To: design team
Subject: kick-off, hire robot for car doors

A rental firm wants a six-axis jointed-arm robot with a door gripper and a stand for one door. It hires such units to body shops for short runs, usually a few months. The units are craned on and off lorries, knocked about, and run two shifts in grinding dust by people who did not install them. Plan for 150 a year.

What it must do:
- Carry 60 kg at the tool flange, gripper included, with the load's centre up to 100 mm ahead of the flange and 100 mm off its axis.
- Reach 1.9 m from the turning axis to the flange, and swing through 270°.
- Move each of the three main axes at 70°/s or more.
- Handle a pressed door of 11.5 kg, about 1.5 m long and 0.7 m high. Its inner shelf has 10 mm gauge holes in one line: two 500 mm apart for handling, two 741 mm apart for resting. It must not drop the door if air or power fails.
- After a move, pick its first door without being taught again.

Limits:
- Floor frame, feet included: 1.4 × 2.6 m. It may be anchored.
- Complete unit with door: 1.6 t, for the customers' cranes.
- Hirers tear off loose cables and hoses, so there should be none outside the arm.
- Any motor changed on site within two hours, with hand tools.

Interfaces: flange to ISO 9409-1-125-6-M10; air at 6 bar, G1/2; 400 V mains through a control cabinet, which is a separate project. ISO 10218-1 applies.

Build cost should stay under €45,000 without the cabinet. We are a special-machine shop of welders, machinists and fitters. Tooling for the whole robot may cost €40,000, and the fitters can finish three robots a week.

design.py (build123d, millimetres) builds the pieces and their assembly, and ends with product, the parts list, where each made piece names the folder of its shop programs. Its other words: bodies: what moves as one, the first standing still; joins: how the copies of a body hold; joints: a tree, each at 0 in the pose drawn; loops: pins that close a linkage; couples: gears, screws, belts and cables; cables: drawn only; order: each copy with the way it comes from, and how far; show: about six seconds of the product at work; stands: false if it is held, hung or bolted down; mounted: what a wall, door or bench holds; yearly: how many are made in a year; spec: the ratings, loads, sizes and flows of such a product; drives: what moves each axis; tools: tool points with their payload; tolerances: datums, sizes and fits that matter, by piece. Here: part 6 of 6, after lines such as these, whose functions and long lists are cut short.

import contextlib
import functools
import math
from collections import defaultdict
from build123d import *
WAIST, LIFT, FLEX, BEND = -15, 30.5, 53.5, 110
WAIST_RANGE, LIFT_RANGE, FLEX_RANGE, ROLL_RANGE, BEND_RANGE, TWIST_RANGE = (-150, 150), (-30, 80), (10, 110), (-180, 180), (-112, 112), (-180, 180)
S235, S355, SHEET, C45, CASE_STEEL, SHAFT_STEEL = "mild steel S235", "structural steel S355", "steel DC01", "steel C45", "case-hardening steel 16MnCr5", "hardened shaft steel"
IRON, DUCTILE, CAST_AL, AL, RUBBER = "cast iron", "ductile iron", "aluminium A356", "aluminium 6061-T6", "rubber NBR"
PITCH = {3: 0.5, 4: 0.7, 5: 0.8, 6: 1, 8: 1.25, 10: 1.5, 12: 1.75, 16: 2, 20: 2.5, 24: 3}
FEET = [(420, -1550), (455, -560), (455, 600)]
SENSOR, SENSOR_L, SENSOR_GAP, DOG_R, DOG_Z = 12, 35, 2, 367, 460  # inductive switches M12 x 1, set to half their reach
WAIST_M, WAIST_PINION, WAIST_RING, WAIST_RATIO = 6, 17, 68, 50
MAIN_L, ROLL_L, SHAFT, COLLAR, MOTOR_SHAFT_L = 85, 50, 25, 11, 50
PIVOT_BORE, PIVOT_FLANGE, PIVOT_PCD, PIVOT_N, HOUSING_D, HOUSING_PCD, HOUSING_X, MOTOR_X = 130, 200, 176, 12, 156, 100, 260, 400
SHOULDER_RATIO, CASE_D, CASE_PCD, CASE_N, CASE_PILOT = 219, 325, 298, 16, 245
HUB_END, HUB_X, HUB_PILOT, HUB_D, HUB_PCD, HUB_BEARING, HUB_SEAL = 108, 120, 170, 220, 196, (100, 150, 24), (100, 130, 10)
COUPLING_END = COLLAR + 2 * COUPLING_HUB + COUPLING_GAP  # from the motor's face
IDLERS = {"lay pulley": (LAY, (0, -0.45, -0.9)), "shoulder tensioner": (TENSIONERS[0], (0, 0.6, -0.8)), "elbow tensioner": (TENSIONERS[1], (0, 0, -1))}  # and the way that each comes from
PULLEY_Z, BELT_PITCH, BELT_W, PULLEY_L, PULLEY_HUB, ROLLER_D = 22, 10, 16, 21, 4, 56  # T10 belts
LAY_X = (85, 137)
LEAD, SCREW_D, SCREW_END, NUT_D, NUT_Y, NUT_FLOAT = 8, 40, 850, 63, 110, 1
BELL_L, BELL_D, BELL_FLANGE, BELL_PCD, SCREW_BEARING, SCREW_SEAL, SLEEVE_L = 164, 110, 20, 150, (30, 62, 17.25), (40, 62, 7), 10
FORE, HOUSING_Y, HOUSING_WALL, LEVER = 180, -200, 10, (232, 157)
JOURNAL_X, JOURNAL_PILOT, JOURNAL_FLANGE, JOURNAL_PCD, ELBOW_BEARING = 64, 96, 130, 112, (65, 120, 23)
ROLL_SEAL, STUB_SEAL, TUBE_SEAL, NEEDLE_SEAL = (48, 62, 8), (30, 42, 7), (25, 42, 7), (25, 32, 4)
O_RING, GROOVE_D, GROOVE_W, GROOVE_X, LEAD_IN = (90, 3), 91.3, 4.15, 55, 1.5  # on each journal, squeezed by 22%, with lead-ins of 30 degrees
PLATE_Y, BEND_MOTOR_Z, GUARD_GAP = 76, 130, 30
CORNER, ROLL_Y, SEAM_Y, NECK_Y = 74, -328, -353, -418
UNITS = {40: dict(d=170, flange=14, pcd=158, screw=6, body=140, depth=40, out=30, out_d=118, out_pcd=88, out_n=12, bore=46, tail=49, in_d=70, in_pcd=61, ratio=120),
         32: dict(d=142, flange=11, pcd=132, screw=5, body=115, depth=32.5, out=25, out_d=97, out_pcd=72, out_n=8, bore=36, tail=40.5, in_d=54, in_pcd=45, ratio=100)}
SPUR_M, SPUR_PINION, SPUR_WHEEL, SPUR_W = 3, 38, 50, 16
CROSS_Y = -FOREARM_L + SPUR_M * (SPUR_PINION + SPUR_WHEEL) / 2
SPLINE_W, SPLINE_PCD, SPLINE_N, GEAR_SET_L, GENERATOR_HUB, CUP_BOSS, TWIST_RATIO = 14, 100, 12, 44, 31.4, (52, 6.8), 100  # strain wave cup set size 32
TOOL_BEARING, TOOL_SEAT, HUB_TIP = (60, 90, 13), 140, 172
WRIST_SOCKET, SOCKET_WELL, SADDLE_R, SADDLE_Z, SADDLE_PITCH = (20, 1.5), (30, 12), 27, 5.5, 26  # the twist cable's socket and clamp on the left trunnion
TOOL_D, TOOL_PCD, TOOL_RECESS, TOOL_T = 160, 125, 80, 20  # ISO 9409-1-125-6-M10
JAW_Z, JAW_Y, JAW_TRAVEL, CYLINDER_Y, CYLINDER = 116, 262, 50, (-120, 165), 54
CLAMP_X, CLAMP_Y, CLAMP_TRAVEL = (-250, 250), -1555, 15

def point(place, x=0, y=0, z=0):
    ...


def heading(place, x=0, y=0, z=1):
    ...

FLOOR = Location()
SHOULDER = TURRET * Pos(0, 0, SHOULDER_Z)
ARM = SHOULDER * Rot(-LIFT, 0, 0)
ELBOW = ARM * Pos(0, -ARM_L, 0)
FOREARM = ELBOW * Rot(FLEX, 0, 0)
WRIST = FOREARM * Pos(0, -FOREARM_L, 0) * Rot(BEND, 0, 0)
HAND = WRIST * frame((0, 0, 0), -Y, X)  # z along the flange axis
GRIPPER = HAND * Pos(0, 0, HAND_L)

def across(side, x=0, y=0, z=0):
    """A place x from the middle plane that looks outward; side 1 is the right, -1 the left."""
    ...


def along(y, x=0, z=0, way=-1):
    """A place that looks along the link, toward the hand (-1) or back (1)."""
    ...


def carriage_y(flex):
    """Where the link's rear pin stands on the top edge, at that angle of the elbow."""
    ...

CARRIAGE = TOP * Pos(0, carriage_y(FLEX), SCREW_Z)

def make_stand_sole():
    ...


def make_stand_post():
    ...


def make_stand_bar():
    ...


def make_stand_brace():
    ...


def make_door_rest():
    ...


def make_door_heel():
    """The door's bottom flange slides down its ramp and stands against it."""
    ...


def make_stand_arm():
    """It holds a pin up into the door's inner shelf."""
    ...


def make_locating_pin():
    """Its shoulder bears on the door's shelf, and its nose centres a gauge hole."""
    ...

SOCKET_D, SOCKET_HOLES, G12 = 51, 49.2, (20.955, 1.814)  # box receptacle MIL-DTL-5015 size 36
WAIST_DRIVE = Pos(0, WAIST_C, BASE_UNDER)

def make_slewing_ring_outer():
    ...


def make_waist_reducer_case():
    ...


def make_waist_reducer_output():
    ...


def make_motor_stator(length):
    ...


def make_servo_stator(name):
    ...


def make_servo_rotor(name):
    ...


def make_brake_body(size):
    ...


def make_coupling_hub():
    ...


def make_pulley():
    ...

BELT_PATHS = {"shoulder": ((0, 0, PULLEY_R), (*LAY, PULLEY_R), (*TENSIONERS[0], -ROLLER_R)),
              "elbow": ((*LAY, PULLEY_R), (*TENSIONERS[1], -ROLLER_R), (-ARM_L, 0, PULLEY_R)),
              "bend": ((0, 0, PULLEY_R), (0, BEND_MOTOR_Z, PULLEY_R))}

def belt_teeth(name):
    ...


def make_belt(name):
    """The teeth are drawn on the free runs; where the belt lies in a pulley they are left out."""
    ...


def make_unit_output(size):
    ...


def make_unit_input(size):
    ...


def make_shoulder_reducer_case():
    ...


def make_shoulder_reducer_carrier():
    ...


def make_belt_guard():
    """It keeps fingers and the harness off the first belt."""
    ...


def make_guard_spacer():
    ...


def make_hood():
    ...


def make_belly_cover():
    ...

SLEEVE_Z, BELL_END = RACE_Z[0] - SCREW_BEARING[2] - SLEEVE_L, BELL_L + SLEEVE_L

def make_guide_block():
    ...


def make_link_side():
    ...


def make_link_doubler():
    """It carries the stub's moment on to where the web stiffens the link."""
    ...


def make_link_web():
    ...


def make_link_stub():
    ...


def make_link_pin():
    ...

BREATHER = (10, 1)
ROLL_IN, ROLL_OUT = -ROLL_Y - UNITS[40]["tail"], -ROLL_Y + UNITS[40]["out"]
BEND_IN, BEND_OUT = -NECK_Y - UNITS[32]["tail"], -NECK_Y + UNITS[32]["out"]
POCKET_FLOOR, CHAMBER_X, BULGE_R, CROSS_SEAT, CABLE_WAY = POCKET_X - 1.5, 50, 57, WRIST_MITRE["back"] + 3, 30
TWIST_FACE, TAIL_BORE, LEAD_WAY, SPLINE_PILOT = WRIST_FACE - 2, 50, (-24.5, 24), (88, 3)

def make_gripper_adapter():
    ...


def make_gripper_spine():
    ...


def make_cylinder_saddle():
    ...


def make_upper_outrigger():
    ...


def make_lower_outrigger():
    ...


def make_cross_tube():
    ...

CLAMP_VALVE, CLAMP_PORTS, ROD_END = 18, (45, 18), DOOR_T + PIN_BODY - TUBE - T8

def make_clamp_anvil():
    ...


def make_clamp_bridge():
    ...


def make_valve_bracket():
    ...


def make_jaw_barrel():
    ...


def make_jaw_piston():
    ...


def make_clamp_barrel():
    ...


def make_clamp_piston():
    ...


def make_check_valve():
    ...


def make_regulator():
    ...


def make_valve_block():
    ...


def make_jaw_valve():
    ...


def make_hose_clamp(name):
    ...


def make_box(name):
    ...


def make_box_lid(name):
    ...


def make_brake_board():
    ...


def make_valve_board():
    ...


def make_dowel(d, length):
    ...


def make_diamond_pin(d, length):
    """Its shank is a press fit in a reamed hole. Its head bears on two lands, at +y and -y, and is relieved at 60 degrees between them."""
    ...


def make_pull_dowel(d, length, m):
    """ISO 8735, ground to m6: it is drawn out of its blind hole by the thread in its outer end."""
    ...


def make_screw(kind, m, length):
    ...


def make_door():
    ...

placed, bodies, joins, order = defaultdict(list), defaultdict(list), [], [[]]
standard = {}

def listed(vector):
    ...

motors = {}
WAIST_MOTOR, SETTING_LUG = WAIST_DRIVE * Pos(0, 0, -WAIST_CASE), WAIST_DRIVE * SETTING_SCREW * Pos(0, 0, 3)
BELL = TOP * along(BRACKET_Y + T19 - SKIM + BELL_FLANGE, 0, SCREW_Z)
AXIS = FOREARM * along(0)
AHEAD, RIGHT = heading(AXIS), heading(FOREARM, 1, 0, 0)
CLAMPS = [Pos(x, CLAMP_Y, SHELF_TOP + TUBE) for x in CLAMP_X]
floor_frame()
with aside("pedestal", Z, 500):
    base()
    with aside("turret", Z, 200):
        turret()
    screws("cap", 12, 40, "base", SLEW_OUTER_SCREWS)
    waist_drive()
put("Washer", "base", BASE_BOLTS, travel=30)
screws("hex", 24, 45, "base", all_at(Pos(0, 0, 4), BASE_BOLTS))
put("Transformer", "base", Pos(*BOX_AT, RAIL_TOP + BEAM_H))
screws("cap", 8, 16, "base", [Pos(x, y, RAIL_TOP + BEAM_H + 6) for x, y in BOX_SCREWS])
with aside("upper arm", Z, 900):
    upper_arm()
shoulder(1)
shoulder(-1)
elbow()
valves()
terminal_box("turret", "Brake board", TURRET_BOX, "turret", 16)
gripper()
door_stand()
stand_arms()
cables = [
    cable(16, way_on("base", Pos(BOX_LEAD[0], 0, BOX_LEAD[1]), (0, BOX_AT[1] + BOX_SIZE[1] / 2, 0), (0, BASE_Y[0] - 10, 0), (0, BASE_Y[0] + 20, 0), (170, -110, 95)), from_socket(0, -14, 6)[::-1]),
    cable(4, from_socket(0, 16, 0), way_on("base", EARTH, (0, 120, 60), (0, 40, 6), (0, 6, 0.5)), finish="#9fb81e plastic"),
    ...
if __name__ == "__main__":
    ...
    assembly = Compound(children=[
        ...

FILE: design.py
        *[at * make_belt("elbow") for at in placed["Elbow belt"]],  # Elbow belt
        *[at * make_guard_spacer() for at in placed["Guard spacer"]],  # Guard spacer
        *[at * make_belt_guard() for at in placed["Belt guard"]],  # Belt guard
        *[at * make_link_web() for at in placed["Link web"]],  # Link web
        *[at * make_link_side() for at in placed["Link side"]],  # Link side
        *[at * make_link_doubler() for at in placed["Link doubler"]],  # Link doubler
        *[at * make_link_stub() for at in placed["Link stub"]],  # Link stub
        *[at * make_link_pin() for at in placed["Link pin"]],  # Link pin
        *[at * make_hood() for at in placed["Hood"]],  # Hood
        *[at * make_belly_cover() for at in placed["Belly cover"]],  # Belly cover
        *[at * make_regulator() for at in placed["Regulator"]],  # Regulator
        *[at * make_valve_block() for at in placed["Valve block"]],  # Valve block
        *[at * make_valve_bracket() for at in placed["Valve bracket"]],  # Valve bracket
        *[at * make_jaw_valve() for at in placed["Jaw valve"]],  # Jaw valve
        *[at * make_hose_clamp("hose") for at in placed["Hose clamp"]],  # Hose clamp
        *[at * make_hose_clamp("bundle") for at in placed["Bundle clamp"]],  # Bundle clamp
        *[at * make_box("forearm") for at in placed["Forearm box"]],  # Forearm box
        *[at * make_valve_board() for at in placed["Valve board"]],  # Valve board
        *[at * make_box_lid("forearm") for at in placed["Forearm box lid"]],  # Forearm box lid
        *[at * make_box("turret") for at in placed["Turret box"]],  # Turret box
        *[at * make_brake_board() for at in placed["Brake board"]],  # Brake board
        *[at * make_box_lid("turret") for at in placed["Turret box lid"]],  # Turret box lid
        *[at * make_stand_sole() for at in placed["Stand sole"]],  # Stand sole
        *[at * make_stand_post() for at in placed["Stand post"]],  # Stand post
        *[at * make_stand_brace() for at in placed["Stand brace"]],  # Stand brace
        *[at * make_door_rest() for at in placed["Door rest"]],  # Door rest
        *[at * make_door_heel() for at in placed["Door heel"]],  # Door heel
        *[at * make_stand_bar() for at in placed["Stand bar"]],  # Stand bar
        *[at * make_stand_arm() for at in placed["Stand arm"]],  # Stand arm
        *[at * make_locating_pin() for at in placed["Locating pin"]],  # Locating pin
        *[at * make_gripper_adapter() for at in placed["Gripper adapter"]],  # Gripper adapter
        *[at * make_gripper_spine() for at in placed["Gripper spine"]],  # Gripper spine
        *[at * make_cylinder_saddle() for at in placed["Cylinder saddle"]],  # Cylinder saddle
        *[at * make_upper_outrigger() for at in placed["Upper outrigger"]],  # Upper outrigger
        *[at * make_lower_outrigger() for at in placed["Lower outrigger"]],  # Lower outrigger
        *[at * make_cross_tube() for at in placed["Cross tube"]],  # Cross tube
        *[at * make_clamp_anvil() for at in placed["Clamp anvil"]],  # Clamp anvil
        *[at * make_clamp_bridge() for at in placed["Clamp bridge"]],  # Clamp bridge
        *[at * make_clamp_barrel() for at in placed["Clamp barrel"]],  # Clamp barrel
        *[at * make_clamp_piston() for at in placed["Clamp piston"]],  # Clamp piston
        *[at * make_jaw_barrel() for at in placed["Jaw barrel"]],  # Jaw barrel
        *[at * make_jaw_piston() for at in placed["Jaw piston"]],  # Jaw piston
        *[at * make_check_valve() for at in placed["Check valve"]],  # Check valve
        *[at * make_door() for at in placed["Door panel"]],  # Door panel
        *[at * make_screw("ISO10642", 4, 12) for at in placed["Sunk screw M4x12"]],  # Sunk screw M4x12
        *[at * make_screw("ISO10642", 5, 16) for at in placed["Sunk screw M5x16"]],  # Sunk screw M5x16
        *[at * make_screw("ISO10642", 5, 20) for at in placed["Sunk screw M5x20"]],  # Sunk screw M5x20
        *[at * make_screw("ISO10642", 6, 12) for at in placed["Sunk screw M6x12"]],  # Sunk screw M6x12
        *[at * make_screw("ISO10642", 6, 25) for at in placed["Sunk screw M6x25"]],  # Sunk screw M6x25
        *[at * make_screw("ISO10642", 8, 16) for at in placed["Sunk screw M8x16"]],  # Sunk screw M8x16
        *[at * make_screw("ISO10642", 8, 20) for at in placed["Sunk screw M8x20"]],  # Sunk screw M8x20
        *[at * make_screw("ISO10642", 8, 35) for at in placed["Sunk screw M8x35"]],  # Sunk screw M8x35
        *[at * make_screw("ISO10642", 10, 25) for at in placed["Sunk screw M10x25"]],  # Sunk screw M10x25
        *[at * make_screw("ISO10642", 12, 30) for at in placed["Sunk screw M12x30"]],  # Sunk screw M12x30
        *[at * make_screw("ISO10642", 12, 40) for at in placed["Sunk screw M12x40"]],  # Sunk screw M12x40
        *[at * make_dowel(6, 20) for at in placed["Dowel 6x20"]],  # Dowel 6x20
        *[at * make_dowel(8, 20) for at in placed["Dowel 8x20"]],  # Dowel 8x20
        *[at * make_dowel(10, 20) for at in placed["Dowel 10x20"]],  # Dowel 10x20
        *[at * make_dowel(12, 30) for at in placed["Dowel 12x30"]],  # Dowel 12x30
        *[at * make_dowel(12, 80) for at in placed["Dowel 12x80"]],  # Dowel 12x80
        *[at * make_diamond_pin(8, 20) for at in placed["Diamond pin 8x20"]],  # Diamond pin 8x20
        *[at * make_diamond_pin(10, 20) for at in placed["Diamond pin 10x20"]],  # Diamond pin 10x20
        *[at * make_pull_dowel(6, 20, 4) for at in placed["Pull dowel 6x20"]],  # Pull dowel 6x20
        *[at * make_pull_dowel(10, 24, 6) for at in placed["Pull dowel 10x24"]],  # Pull dowel 10x24
        *[at * make_screw("ISO4017", 24, 45) for at in placed["Hexagon bolt M24x45"]],  # Hexagon bolt M24x45
        *[at * make_screw("ISO4026", 4, 12) for at in placed["Set screw M4x12"]],  # Set screw M4x12
        *[at * make_screw("ISO4026", 5, 12) for at in placed["Set screw M5x12"]],  # Set screw M5x12
        *[at * make_screw("ISO4762", 3, 8) for at in placed["Cap screw M3x8"]],  # Cap screw M3x8
        *[at * make_screw("ISO4762", 3, 35) for at in placed["Cap screw M3x35"]],  # Cap screw M3x35
        *[at * make_screw("ISO4762", 4, 8) for at in placed["Cap screw M4x8"]],  # Cap screw M4x8
        *[at * make_screw("ISO4762", 4, 10) for at in placed["Cap screw M4x10"]],  # Cap screw M4x10
        *[at * make_screw("ISO4762", 4, 12) for at in placed["Cap screw M4x12"]],  # Cap screw M4x12
        *[at * make_screw("ISO4762", 4, 16) for at in placed["Cap screw M4x16"]],  # Cap screw M4x16
        *[at * make_screw("ISO4762", 5, 10) for at in placed["Cap screw M5x10"]],  # Cap screw M5x10
        *[at * make_screw("ISO4762", 5, 12) for at in placed["Cap screw M5x12"]],  # Cap screw M5x12
        *[at * make_screw("ISO4762", 5, 14) for at in placed["Cap screw M5x14"]],  # Cap screw M5x14
        *[at * make_screw("ISO4762", 5, 16) for at in placed["Cap screw M5x16"]],  # Cap screw M5x16
        *[at * make_screw("ISO4762", 5, 25) for at in placed["Cap screw M5x25"]],  # Cap screw M5x25
        *[at * make_screw("ISO4762", 5, 30) for at in placed["Cap screw M5x30"]],  # Cap screw M5x30
        *[at * make_screw("ISO4762", 5, 35) for at in placed["Cap screw M5x35"]],  # Cap screw M5x35
        *[at * make_screw("ISO4762", 5, 40) for at in placed["Cap screw M5x40"]],  # Cap screw M5x40
        *[at * make_screw("ISO4762", 5, 45) for at in placed["Cap screw M5x45"]],  # Cap screw M5x45
        *[at * make_screw("ISO4762", 5, 60) for at in placed["Cap screw M5x60"]],  # Cap screw M5x60
        *[at * make_screw("ISO4762", 5, 80) for at in placed["Cap screw M5x80"]],  # Cap screw M5x80
        *[at * make_screw("ISO4762", 5, 90) for at in placed["Cap screw M5x90"]],  # Cap screw M5x90
        *[at * make_screw("ISO4762", 6, 10) for at in placed["Cap screw M6x10"]],  # Cap screw M6x10
        *[at * make_screw("ISO4762", 6, 16) for at in placed["Cap screw M6x16"]],  # Cap screw M6x16
        *[at * make_screw("ISO4762", 6, 25) for at in placed["Cap screw M6x25"]],  # Cap screw M6x25
        *[at * make_screw("ISO4762", 6, 30) for at in placed["Cap screw M6x30"]],  # Cap screw M6x30
        *[at * make_screw("ISO4762", 6, 35) for at in placed["Cap screw M6x35"]],  # Cap screw M6x35
        *[at * make_screw("ISO4762", 6, 45) for at in placed["Cap screw M6x45"]],  # Cap screw M6x45
        *[at * make_screw("ISO4762", 6, 80) for at in placed["Cap screw M6x80"]],  # Cap screw M6x80
        *[at * make_screw("ISO4762", 8, 16) for at in placed["Cap screw M8x16"]],  # Cap screw M8x16
        *[at * make_screw("ISO4762", 8, 20) for at in placed["Cap screw M8x20"]],  # Cap screw M8x20
        *[at * make_screw("ISO4762", 8, 25) for at in placed["Cap screw M8x25"]],  # Cap screw M8x25
        *[at * make_screw("ISO4762", 8, 30) for at in placed["Cap screw M8x30"]],  # Cap screw M8x30
        *[at * make_screw("ISO4762", 8, 40) for at in placed["Cap screw M8x40"]],  # Cap screw M8x40
        *[at * make_screw("ISO4762", 8, 50) for at in placed["Cap screw M8x50"]],  # Cap screw M8x50
        *[at * make_screw("ISO4762", 8, 55) for at in placed["Cap screw M8x55"]],  # Cap screw M8x55
        *[at * make_screw("ISO4762", 8, 80) for at in placed["Cap screw M8x80"]],  # Cap screw M8x80
        *[at * make_screw("ISO4762", 8, 130) for at in placed["Cap screw M8x130"]],  # Cap screw M8x130
        *[at * make_screw("ISO4762", 10, 30) for at in placed["Cap screw M10x30"]],  # Cap screw M10x30
        *[at * make_screw("ISO4762", 10, 35) for at in placed["Cap screw M10x35"]],  # Cap screw M10x35
        *[at * make_screw("ISO4762", 10, 90) for at in placed["Cap screw M10x90"]],  # Cap screw M10x90
        *[at * make_screw("ISO4762", 12, 30) for at in placed["Cap screw M12x30"]],  # Cap screw M12x30
        *[at * make_screw("ISO4762", 12, 35) for at in placed["Cap screw M12x35"]],  # Cap screw M12x35
        *[at * make_screw("ISO4762", 12, 40) for at in placed["Cap screw M12x40"]],  # Cap screw M12x40
        *[at * make_screw("ISO4762", 12, 45) for at in placed["Cap screw M12x45"]],  # Cap screw M12x45
        *[at * make_screw("ISO4762", 12, 80) for at in placed["Cap screw M12x80"]],  # Cap screw M12x80
        *[at * make_screw("ISO4762", 16, 40) for at in placed["Cap screw M16x40"]],  # Cap screw M16x40
        *[at * make_screw("ISO7380", 4, 8) for at in placed["Button screw M4x8"]],  # Button screw M4x8
        *[at * make_screw("ISO7380", 4, 25) for at in placed["Button screw M4x25"]],  # Button screw M4x25
        *[at * make_screw("ISO7380", 5, 10) for at in placed["Button screw M5x10"]],  # Button screw M5x10
        *[at * make_screw("ISO7380", 5, 12) for at in placed["Button screw M5x12"]],  # Button screw M5x12
        *[at * make_screw("ISO7380", 6, 30) for at in placed["Button screw M6x30"]],  # Button screw M6x30
        *[at * make_screw("ISO7380", 8, 12) for at in placed["Button screw M8x12"]],  # Button screw M8x12
    ])

ORANGE, BLACK, BLUE_GREY, GREY, DARK, BRIGHT = "#d2500f paint", "#1c1c1e paint", "#6f8a94 paint", "#7d858a paint", "blackened steel", "zinc steel"
MADE = {
    (S235, BLACK): ["Rail", "Foot plate", "Rail pad", "Cross beam", "Stand sole", "Stand post", "Stand bar", "Stand brace", "Door rest", "Door heel", "Stand arm", "Base right wall", "Base left wall", "Base front wall", "Base rear wall",
                    "Base foot", "Base top", "Base duct", "Setting lug", "Harness hanger", "Gripper adapter", "Gripper spine", "Cylinder saddle", "Upper outrigger", "Lower outrigger", "Cross tube", "Clamp anvil", "Clamp bridge", "Valve bracket"],
    (S355, BLACK): ["Waist stop"],
    (SHEET, BLACK): ["Base hatch"],
    (S355, ORANGE): ["Turret floor", "Gear guard", "Turret shell", "Turret skirt", "Turret deck", "Turret web", "Waist dog", "Arm right side", "Arm left side", "Arm top", "Arm bulkhead", "Arm throat", "Arm torque tube",
                     "Stop post", "Stop pad", "Stop lug", "Striker", "Arm tie", "Arm partition", "Arm boss", "Arm rib", "Reducer pad", "Hub pad", "Bracket wall", "Bracket gusset", "Bracket foot", "Link side", "Link doubler", "Link web"],
    (SHEET, ORANGE): ["Hood", "Belt guard", "Belly cover", "Housing lid", "Fork cover"],
    (IRON, ORANGE): ["Right cheek", "Left cheek"],
    (DUCTILE, DARK): ["Screw housing"],
    (C45, ORANGE): ["Shoulder trunnion", "Shoulder flange", "Elbow cup"],
    (C45, DARK): ["Shoulder shaft", "Arm hub", "Arm axle", "Axle cap", "End washer", "Seal sleeve", "Pinion collar", "Locating pin", "Elbow journal", "Elbow stub", "Roll tube", "Bend hub", "Bend spindle", "Wrist trunnion", "Twist hub", "Tool flange"],
    (CASE_STEEL, DARK): ["Waist pinion", "Bend pinion", "Bend wheel", "Link stub", "Link pin"],
    (S235, BRIGHT): ["Shaft spacer", "Axle ring", "Bridge spacer", "Guard spacer", "Harness strap", "Tube bridge", "Cable tube", "Bearing retainer"],
    (SHEET, BRIGHT): ["Plate shim", "Cup shim"],
    (SHAFT_STEEL, "steel"): ["Bend tube"],
    (CAST_AL, ORANGE): ["Drive housing", "Roll drive housing", "Elbow housing", "Fork"],
    (CAST_AL, BLUE_GREY): ["Motor cover"],
    (AL, ORANGE): ["Forearm block", "Fork neck", "Wrist body"],
    (AL, "aluminium"): ["Tension roller", "Carriage", "Mitre case", "Seal carrier", "Oil cap", "Motor plate", "Twist motor flange", "Twist housing", "Seal ring"],
    (RUBBER, "black rubber"): ["Rubber strip", "Harness grip"],
    ("FR4", "green plastic"): ["Brake board", "Valve board"],
}


def threads(part):
    return [{"male": False, "d": h["tap"], "pitch": h.get("pitch") or PITCH[h["tap"]], "from": listed(h["at"]), "to": listed(Vector(h["at"]) + Vector(h["along"]) * h["length"])} for h in part.holes if "tap" in h]


def stud(d, pitch, start, end, male=True):
    return [{"male": male, "d": d, "pitch": pitch, "from": [0, 0, start], "to": [0, 0, end]}]


def bought(sold_as, finish, material, **parts):
    """The parts of one bought unit: each is its grams, or (grams, threads)."""
    return {name.replace("_", " "): {"bought": sold_as, "finish": finish, "material": material} | (dict(zip(("grams", "threads"), facts)) if isinstance(facts, tuple) else {"grams": facts} if facts else {}) for name, facts in parts.items()}


pieces = {name: {"folder": name.lower().replace(" ", "_"), "material": material, "finish": finish} for (material, finish), names in MADE.items() for name in names} | standard | {
    "Washer": {"bought": "ISO7089 M24"}, "O-ring": {"bought": "ORING {}x{}".format(*O_RING), "material": "rubber NBR"}, "Gland": {"bought": "GLAND M16", "finish": "grey plastic"}}
for facts in (
    bought("brushless disc servo motor for a 560 V link, 6 kW, 19.1 Nm at 3000 rpm, with thermal protector and 6-pole socket", BLUE_GREY, "steel", Main_motor_stator=(20000, threads(make_motor_stator(MAIN_L))), Main_motor_rotor=2000),
    bought("brushless disc servo motor for a 560 V link, 1.5 kW, 4.8 Nm at 3000 rpm, flange drilled on 209 mm and tail on 122 mm, with thermal protector and 6-pole socket", BLUE_GREY, "steel", Roll_motor_stator=(11000, threads(make_motor_stator(ROLL_L))), Roll_motor_rotor=1600),
    bought("brushless servo motor for a 560 V link, 0.9 kW, 2.9 Nm at 3000 rpm, with thermal protector and 6-pole socket", "#39424c paint", "steel", Bend_motor_stator=(4300, threads(make_servo_stator("bend"))), Bend_motor_rotor=(1900, threads(make_servo_rotor("bend")))),
    bought("brushless servo motor for a 560 V link, 0.45 kW, 1.7 Nm at 2500 rpm, with thermal protector and hybrid lead", "#39424c paint", "steel", Twist_motor_stator=(1400, threads(make_servo_stator("twist"))), Twist_motor_rotor=(520, threads(make_servo_rotor("twist")))),
    bought("spring-applied brake 24 V 40 W, 46 Nm", DARK, "steel", Large_brake=(5800, threads(make_brake_body("large"))), Large_brake_disc=600),
    bought("spring-applied brake 24 V 40 W, 14 Nm, drilled on 122 mm", DARK, "steel", Roll_brake=(5800, threads(make_brake_body("roll"))), Roll_brake_disc=600),  # the same frame with fewer springs, which spares the roll's belts and reducer
    bought("permanent-magnet holding brake 24 V 8 W, 2.2 Nm", DARK, "steel", Small_brake=(260, threads(make_brake_body("small"))), Small_brake_disc=30),
    bought("absolute multi-turn hollow-shaft encoder 58 mm, 16 + 12 bit, 24 V", "aluminium", "aluminium", Large_encoder=230, Large_encoder_disc=40),
    bought("absolute multi-turn hollow-shaft encoder 29 mm, 16 + 12 bit, 24 V", "black plastic", "aluminium", Small_encoder=30, Small_encoder_disc=5),
    bought("sealed precision slewing ring 630 mm, ground inner teeth module 6 x 68", DARK, "steel", Slewing_ring_outer=(23500, threads(make_slewing_ring_outer())), Slewing_ring_inner=30000),
    bought("flange-mounted cycloidal reducer 50:1, 700 Nm", DARK, "steel", Waist_reducer_case=(24000, threads(make_waist_reducer_case())), Waist_reducer_output=(5500, threads(make_waist_reducer_output())), Waist_reducer_input=3800),
    bought("cycloidal reducer 219:1, 4900 Nm, with main bearings", DARK, "steel", Shoulder_reducer_case=(30000, threads(make_shoulder_reducer_case())), Shoulder_reducer_carrier=(13000, threads(make_shoulder_reducer_carrier())), Shoulder_reducer_input=14000),
    *(bought(f"hollow strain wave reducer size {size}, {UNITS[size]['ratio']}:1, {torque}, with crossed roller bearing", "steel", "steel",
             **{f"{name}_reducer_housing": grams[0], f"{name}_reducer_output": (grams[1], threads(make_unit_output(size))), f"{name}_reducer_input": (grams[2], threads(make_unit_input(size)))})
      for name, size, torque, grams in (("Roll", 40, "294 Nm rated", (4300, 2100, 1000)), ("Bend", 32, "high-torque sort, 175 Nm rated, 426 Nm peak", (2400, 1100, 550)))),
    bought("strain wave reducer, cup set size 32, 44 long, 100:1, 137 Nm rated, 333 Nm peak", "steel", "steel", Circular_spline=470, Flexspline=190, Wave_generator=380),
    bought("ball screw 40 x 8 with flanged nut and wipers, ends machined", "steel", "steel", Ball_screw=(7200, stud(SCREW_BEARING[0], 1.5, COUPLING_END + 1, SLEEVE_Z)), Ball_nut=1600),
    bought("self-locking slotted nut GUK M30 x 1.5", BRIGHT, "steel", Lock_nut=(55, stud(SCREW_BEARING[0], 1.5, 0, 11, False))),
    bought("hub of a jaw coupling size 24, bore 25 with keyway", "aluminium", "aluminium", Coupling_hub=(170, threads(make_coupling_hub()))),
    bought("spider of a jaw coupling size 24, 98 Shore A, 60 Nm, free of play", "#b3261e plastic", "TPU", Coupling_spider=0),
    bought("profile rail 35 x 640 with flanged block and a scraper at each of its ends", "steel", "steel", Guide_rail=3900, Guide_block=(1600, threads(make_guide_block()))),
    bought("cylindrical roller bearing NU1020, separable", "steel", "steel", Shoulder_bearing_outer=1000, Shoulder_bearing_inner=450),
    bought("sealed deep groove ball bearing 6213-2RS", "steel", "steel", Elbow_bearing_outer=680, Elbow_bearing_inner=330),
    bought("sealed deep groove ball bearing 6005-2RS", "steel", "steel", Ball_bearing_outer=50, Ball_bearing_inner=30),
    bought("spherical plain bearing GE 25, PTFE lined, sealed", "steel", "steel", Link_bearing_outer=60, Link_bearing_inner=55),
    bought("taper roller bearing 30206", "steel", "steel", Screw_bearing_outer=80, Screw_bearing_inner=150),
    bought("crossed roller bearing 70 x 100 x 13, sealed", "steel", "steel", Wrist_bearing_outer=200, Wrist_bearing_inner=150),
    bought("crossed roller bearing 60 x 90 x 13", "steel", "steel", Flange_bearing_outer=170, Flange_bearing_inner=130),
    bought("crossed roller bearing 70 x 100 x 13, full complement, 39 kN static", "steel", "steel", Pinion_bearing_outer=210, Pinion_bearing_inner=160),
    bought("needle bearing HK2520, sealed", "steel", "steel", Needle_bearing=33),
    bought("shaft seal 120 x 150 x 12", "black rubber", "rubber NBR", Shoulder_seal=0),
    *(bought("shaft seal {} x {} x {}".format(*size), "black rubber", "rubber NBR", **{f"{name}_seal": 0}) for name, size in dict(Hub=HUB_SEAL, Screw=SCREW_SEAL, Roll=ROLL_SEAL, Stub=STUB_SEAL, Tube=TUBE_SEAL).items()),
    bought("sealing ring G 25 x 32 x 4, with one lip", "black rubber", "rubber NBR", Needle_seal=0),
    bought("breather plug M10 x 1 with sintered filter", "brass", "brass", Breather=(12, stud(*BREATHER, 0, -8))),
    bought("diamond locating pin 8 x 20, hardened, shank p6, head 7.97 with lands of 1.6", "steel", "steel", Diamond_pin_8x20=6),
    bought("diamond locating pin 10 x 20, hardened, shank p6, head 9.97 with lands of 1.6", "steel", "steel", Diamond_pin_10x20=10),
    bought("pull dowel with thread M4, 6 x 20, to ISO 8735", "steel", "steel", Pull_dowel_6x20=(4, threads(make_pull_dowel(6, 20, 4)))),
    bought("pull dowel with thread M6, 10 x 24, to ISO 8735", "steel", "steel", Pull_dowel_10x24=(12, threads(make_pull_dowel(10, 24, 6)))),
    bought("grease nipple DIN71412 A M6", BRIGHT, "steel", Grease_nipple=(3, stud(6, PITCH[6], 0, -5))),
    bought("plain bush 13 x 15 x 10", "grey plastic", "POM", Tube_bush=0),
    bought("shaft seal 70 x 85 x 8", "black rubber", "rubber NBR", Flange_seal=0),
    bought("mitre gear module 2.5 x 36, hardened, bore 25 with keyway", "steel", "steel", Stub_mitre_gear=530),
    bought("mitre gear module 2.5 x 36, hardened, bore 42 with keyway", "steel", "steel", Roll_mitre_gear=450),
    bought("mitre gear module 4 x 22, hardened, lapped as a pair, bore broached to hexagon 30", "steel", "steel", Wrist_mitre_gear=490),
    bought("timing pulley T10 x 22, bore 25 with keyway", "aluminium", "aluminium", Pulley=(190, threads(make_pulley()))),
    bought("double idler pulley T10 x 22, bored for two bearings 6005", "aluminium", "aluminium", Lay_pulley=280),
    *(bought(f"endless timing belt 16 T10 / {belt_teeth(name) * BELT_PITCH}", "black rubber", "rubber", **{f"{name.capitalize()}_belt": 0}) for name in BELT_PATHS),
    bought("parallel key DIN6885 A 8 x 7 x 20", "steel", "steel", Key=0),
    bought("flat key DIN6885 A 8 x 6 x 20", "steel", "steel", Flat_key=0),
    bought("shim ring 65 x 80 x 1, steel", "steel", "steel", Shim_ring=0),
    bought("shim ring 35 x 45 x 1, steel, DIN 988", "steel", "steel", Gear_shim=0),
    bought("large washer 5.3 x 20 x 1.5", BRIGHT, "steel", Shaft_washer=0),
    bought("toothed lock washer DIN6797 A 6.4 x 11 x 0.7", BRIGHT, "steel", Toothed_washer=0),
    bought("ring terminal M6", "nickel", "copper", Earth_lug=0),
    bought("air cylinder 40 x 50, double acting", BLACK, "aluminium", Jaw_barrel=(1300, threads(make_jaw_barrel())), Jaw_piston=600),
    bought("compact air cylinder 32 x 15, double acting, rod end M8, with pilot check valve", "aluminium", "aluminium", Clamp_barrel=250, Clamp_piston=(100, stud(8, PITCH[8], ROD_END, ROD_END - 10))),
    bought("twin pilot check valve G1/8 in a block", "#a9aca6 paint", "aluminium", Check_valve=700),
    bought("air pressure regulator G1/4 with gauge and non-return valve", "#3c3a3c paint", "aluminium", Regulator=750),
    bought("valve block, two solenoid valves 5/2 24 V 2 W", BLACK, "aluminium", Valve_block=1000),
    bought("solenoid valve 5/2 24 V 2 W with plug", "#3c3a3c paint", "aluminium", Jaw_valve=600),
    bought("split hose clamp 2 x 8 and 11.5 mm", "#6b625a plastic", "PP", Hose_clamp=0),
    bought("split hose clamp 17 mm", "#6b625a plastic", "PP", Bundle_clamp=0),
    bought("split cable clamp 8 mm", "black plastic", "PP", Lead_clamp=0),
    bought("split cable clamp for five lines, 5 to 9 mm", "black plastic", "PP", Line_clamp=0),
    bought("split cable clamp for eight lines, 7 to 12 mm", "black plastic", "PP", Harness_clamp=0),
    bought("split clamp 20 mm", "black plastic", "PP", Joint_clamp=0),
    bought("saddle clamp for an 8 mm cable", "black plastic", "PA6", Saddle_clamp=0),
    bought("hybrid cable coupling, socket and plug, keyed, 4 poles of 630 V 5 A and 8 for signals, clip-in crimp contacts", "nickel", "brass", Joint_socket=35, Joint_plug=35),
    bought("hybrid panel socket M20 with angled push-pull plug, keyed, 4 poles of 630 V 5 A and 8 for signals, clip-in crimp contacts", "nickel", "brass", Wrist_socket=(20, stud(*WRIST_SOCKET, 0, -9)), Wrist_plug=30),
    bought("cable gland M20 with bend guard and cap", "black plastic", "PA6", Duct_gland=(45, stud(20, 1.5, 0, -9))),
    bought("air coupler G1/2", "brass", "brass", Air_coupler=(130, stud(*G12, 0, -12))),
    bought("circular socket size 36, 31 poles, 700 V, 17 of them 23 A or more and 14 of 13 A, keyed", "aluminium", "aluminium", Power_socket=220),
    bought("circular socket size 36, 52 poles, keyed", "aluminium", "aluminium", Signal_socket=220),
    bought("inductive sensor M12 x 1, flush, reach 4 mm, 24 V, with lead", "nickel", "brass", Sensor=(30, stud(SENSOR, 1, 0, -SENSOR_L))),
    bought("inductive sensor M12 x 1, flush, reach 2 mm, 24 V, with lead", "nickel", "brass", **{"Short-reach sensor": (30, stud(SENSOR, 1, 0, -SENSOR_L))}),
    bought("thin nut M12 x 1", "nickel", "brass", Sensor_nut=(5, stud(SENSOR, 1, 0, 4, False))),
    bought("control transformer with rectifier in its case, 400 V to 24 V DC 20 A", "#3d5a35 paint", "steel", Transformer=19000),
    bought("terminal box 280 x 200 x 160 with lid", GREY, "aluminium", Turret_box=(2100, threads(make_box("turret"))), Turret_box_lid=750),
    bought("terminal box 118 x 90 x 58 with lid", "#7f93a6 paint", "aluminium", Forearm_box=(270, threads(make_box("forearm"))), Forearm_box_lid=120),
    bought("rubber buffer 30 x 28 with stud M8", "black rubber", "rubber NR", Buffer=(35, stud(8, PITCH[8], 0, -9))),
    bought("polyurethane buffer 63 x 40 with stud M10", "black rubber", "TPU", Stop_buffer=(190, stud(10, PITCH[10], 0, -12))),
    bought("rubber bumper rail 44 x 36 on a steel strip", "black rubber", "rubber NR", Bumper=700),
    bought("hole plug 44", "#4c5256 plastic", "rubber NBR", Elbow_plug=0),
    bought("hole plug 80", "#4c5256 plastic", "rubber NBR", Pulley_plug=0),
    bought("push-in rubber grommet 11 x 9", "black rubber", "rubber NBR", Tube_grommet=0),
    bought("push-in rubber grommet 12 x 8", "black rubber", "rubber NBR", Grommet=0),
    bought("push-in rubber grommet 22 x 16", "black rubber", "rubber NBR", Large_grommet=0),
    bought("hole plug 30", "#4c5256 plastic", "rubber NBR", Fork_plug=0),
    bought("pressed door panel, the workpiece", "#747a84 paint", "steel", Door_panel=11500),
):
    pieces |= facts
pieces["Door panel"]["prop"] = True
for name in ("Sunk screw M10x25", "Sunk screw M12x30", "Sunk screw M6x25", "Cap screw M12x80", "Cap screw M12x35", "Button screw M4x8", "Button screw M5x10", "Dowel 6x20", "Pull dowel 10x24", "Pull dowel 6x20"):
    pieces[name]["finish"] = ORANGE  # painted over with the links
for name in BELT_PATHS:
    pieces[f"{name.capitalize()} belt"]["flexible"] = True


def hinge(name, on, moves, place, limits=None, pose=0):
    return {"name": name, "type": "hinge", "on": on, "moves": moves, "at": listed(place.position), "axis": listed(heading(place))} | ({"range": [end - pose for end in limits]} if limits else {})


def spinning(body, on, place):
    return hinge(body, on, body, place)


def slide(name, on, moves, place, limits):
    return hinge(name, on, moves, place, limits) | {"type": "slide"}


def geared(follows, drive, ratio, first, second, **more):
    return {"follows": follows, "drive": drive, "between": [first, second]} | ({"ratio": ratio} if ratio else {}) | more


def drive(joint, motor, rated, peak, speed, **more):
    return {"joint": joint, "by": motors[motor], "rated": rated, "peak": peak, "speed": speed, "brake": True, **more}


CARRIAGE_RANGE = [round(carriage_y(flex) - carriage_y(FLEX) + spare) for flex, spare in zip(FLEX_RANGE[::-1], (-3, 3))]

product = {
    "name": "Six-axis jointed-arm robot, 60 kg, with door gripper",
    "yearly": 150,
    "pieces": pieces,
    "bodies": dict(bodies),
    "joins": joins,

    "joints": [
        hinge("waist", "base", "turret", FLOOR, WAIST_RANGE, WAIST),
        hinge("shoulder", "turret", "arm", SHOULDER * across(-1), LIFT_RANGE, LIFT),
        hinge("elbow", "arm", "forearm", ELBOW * across(1), FLEX_RANGE, FLEX),
        hinge("roll", "forearm", "fork", FOREARM * along(SEAM_Y), ROLL_RANGE),
        hinge("bend", "fork", "wrist", WRIST * across(1), BEND_RANGE, BEND),
        hinge("twist", "wrist", "tool", HAND * Pos(0, 0, TOOL_SEAT), TWIST_RANGE),
        slide("jaw", "tool", "jaw", GRIPPER * along(CYLINDER_Y[1], 0, JAW_Z), (0, JAW_TRAVEL)),
        *(slide(f"clamp {k}", "tool", f"clamp {k}", at, (0, CLAMP_TRAVEL)) for k, at in enumerate(CLAMPS, 1)),
        slide("carriage", "arm", "carriage", CARRIAGE * along(0, way=1), CARRIAGE_RANGE),
        hinge("link", "carriage", "link", CARRIAGE * across(1), (-1, 7)),
        spinning("waist pinion", "base", WAIST_DRIVE),
        spinning("waist rotor", "base", WAIST_MOTOR),
        spinning("shoulder rotor", "turret", SHOULDER * across(-1, -MOTOR_X)),
        spinning("elbow rotor", "arm", BELL),
        spinning("roll rotor", "turret", SHOULDER * across(-1, MOTOR_X)),
        *(spinning(body, "arm", ARM * across(-1, LAY_X[0], *at)) for body, (at, _) in IDLERS.items()),
        spinning("elbow stub", "forearm", FOREARM * across(-1, JOURNAL_X)),
        spinning("roll tube", "forearm", AXIS * Pos(0, 0, ROLL_IN)),
        spinning("bend rotor", "forearm", FOREARM * along(PLATE_Y, 0, BEND_MOTOR_Z)),
        spinning("bend tube", "forearm", FOREARM * along(PLATE_Y)),
        spinning("bend spindle", "fork", AXIS * Pos(0, 0, BEND_OUT)),
        spinning("bend pinion", "fork", FOREARM * across(1, CROSS_SEAT, CROSS_Y)),
        spinning("twist rotor", "wrist", HAND * Pos(0, 0, TWIST_FACE)),
    ],
    "loops": [{"between": ["link", "forearm"], "at": listed(point(FOREARM, 0, *LEVER)), "axis": listed(RIGHT)}],
    "couples": [
        geared("waist pinion", "waist", WAIST_RING / WAIST_PINION, "Waist pinion-1", "Slewing ring inner-1"),
        geared("waist rotor", "waist pinion", -WAIST_RATIO, "Waist reducer input-1", "Waist reducer output-1", unit=True),
        geared("shoulder rotor", "shoulder", SHOULDER_RATIO, "Shoulder reducer input-1", "Shoulder reducer case-1", unit=True),
        geared("elbow rotor", "carriage", 360 / LEAD, "Ball screw-1", "Ball nut-1", unit=True),
        geared("roll tube", "roll", -UNITS[40]["ratio"], "Roll reducer input-1", "Roll reducer output-1", unit=True),
        geared("elbow stub", "roll tube", -1, "Stub mitre gear-1", "Roll mitre gear-1"),
        geared("lay pulley", "elbow stub", None, "Lay pulley-1", "Pulley-4", belt="Elbow belt-1"),
        geared("roll rotor", "lay pulley", None, "Pulley-1", "Lay pulley-1", belt="Shoulder belt-1"),
        geared("shoulder tensioner", "lay pulley", None, "Tension roller-1", "Lay pulley-1", belt="Shoulder belt-1", crossed=True),
        geared("elbow tensioner", "lay pulley", None, "Tension roller-2", "Lay pulley-1", belt="Elbow belt-1", crossed=True),
        geared("bend pinion", "bend", -SPUR_WHEEL / SPUR_PINION, "Bend pinion-1", "Bend wheel-1"),
        geared("bend spindle", "bend pinion", 1, "Wrist mitre gear-1", "Wrist mitre gear-2"),
        geared("bend tube", "bend spindle", -UNITS[32]["ratio"], "Bend reducer input-1", "Bend reducer output-1", unit=True),
        geared("bend rotor", "bend tube", None, "Pulley-2", "Pulley-3", belt="Bend belt-1"),
        geared("twist rotor", "twist", -TWIST_RATIO, "Wave generator-1", "Flexspline-1", unit=True),
    ],
    # Rated: motor torque x ratio x efficiency (0.84 cycloidal, 0.75 strain wave, 0.9 ball screw at the elbow's shortest lever) at most, and no more than the reducer bears.
    "drives": [
        drive("waist", "waist", 2800, 4000, 90),
        drive("shoulder", "shoulder", 3500, 6000, 80),
        drive("elbow", "elbow", 2000, 3000, 80),
        drive("roll", "roll", 294, 600, 120, **{"with": "elbow"}),  # its belts pass the shoulder too
        drive("bend", "bend", 230, 560, 120, **{"with": "roll"}),
        drive("twist", "twist", 125, 300, 150),
        {"joint": "jaw", "by": ["Jaw barrel-1", "Jaw piston-1"], "rated": 750, "peak": 750, "speed": 200},
        *({"joint": f"clamp {k}", "by": [f"Clamp barrel-{k}", f"Clamp piston-{k}"], "rated": 480, "peak": 480, "speed": 100} for k in (1, 2)),
    ],
    "tools": [{"on": "Tool flange-1", "at": listed(GRIPPER.position), "payload_kg": 60}],
    # The bare motor plate is screwed into the housing on its shims; the pull dowels' holes are then reamed from outside through wall and plate, and the two stay a pair.
    "tolerances": {"together": [["Elbow housing", "Motor plate"]]},
    "cables": cables,
    "order": order[0],
    "show": [
        {"move": {"shoulder": 0.6, "elbow": -1, "bend": 1.6}, "seconds": 0.5},
        {"move": {"shoulder": 16, "elbow": 4, "bend": -4}, "seconds": 1.2},
        {"move": {"waist": 70, "shoulder": 28, "elbow": -10, "bend": -35, "twist": 15}, "seconds": 1.6},
        {"move": {"waist": 155, "shoulder": 20, "elbow": -22, "roll": 35, "bend": -70, "twist": -30}, "seconds": 1.6},
        {"move": {"waist": 0, "shoulder": 16, "elbow": 4, "roll": 0, "bend": -4, "twist": 0}, "seconds": 2},
        {"move": {"shoulder": 0.6, "elbow": -1, "bend": 1.6}, "seconds": 1},
        {"move": {"shoulder": 0, "elbow": 0, "bend": 0}, "seconds": 0.5},
        {"move": {"jaw": JAW_TRAVEL, "clamp 1": CLAMP_TRAVEL, "clamp 2": CLAMP_TRAVEL}, "seconds": 0.5},
    ],
    "stands": False,
    "mounted": [f"Foot plate-{k + 1}" for k in range(2 * len(FEET))],
    # Mass: an estimate, 1080 kg for the robot, 250 for frame, stand and transformer, 40 for gripper and door.
    "spec": {"grams": 1370000, "mates": [["Tool flange-1", f"PCD {TOOL_PCD}"], ["Base right wall-1", "G1/2"]]},
}
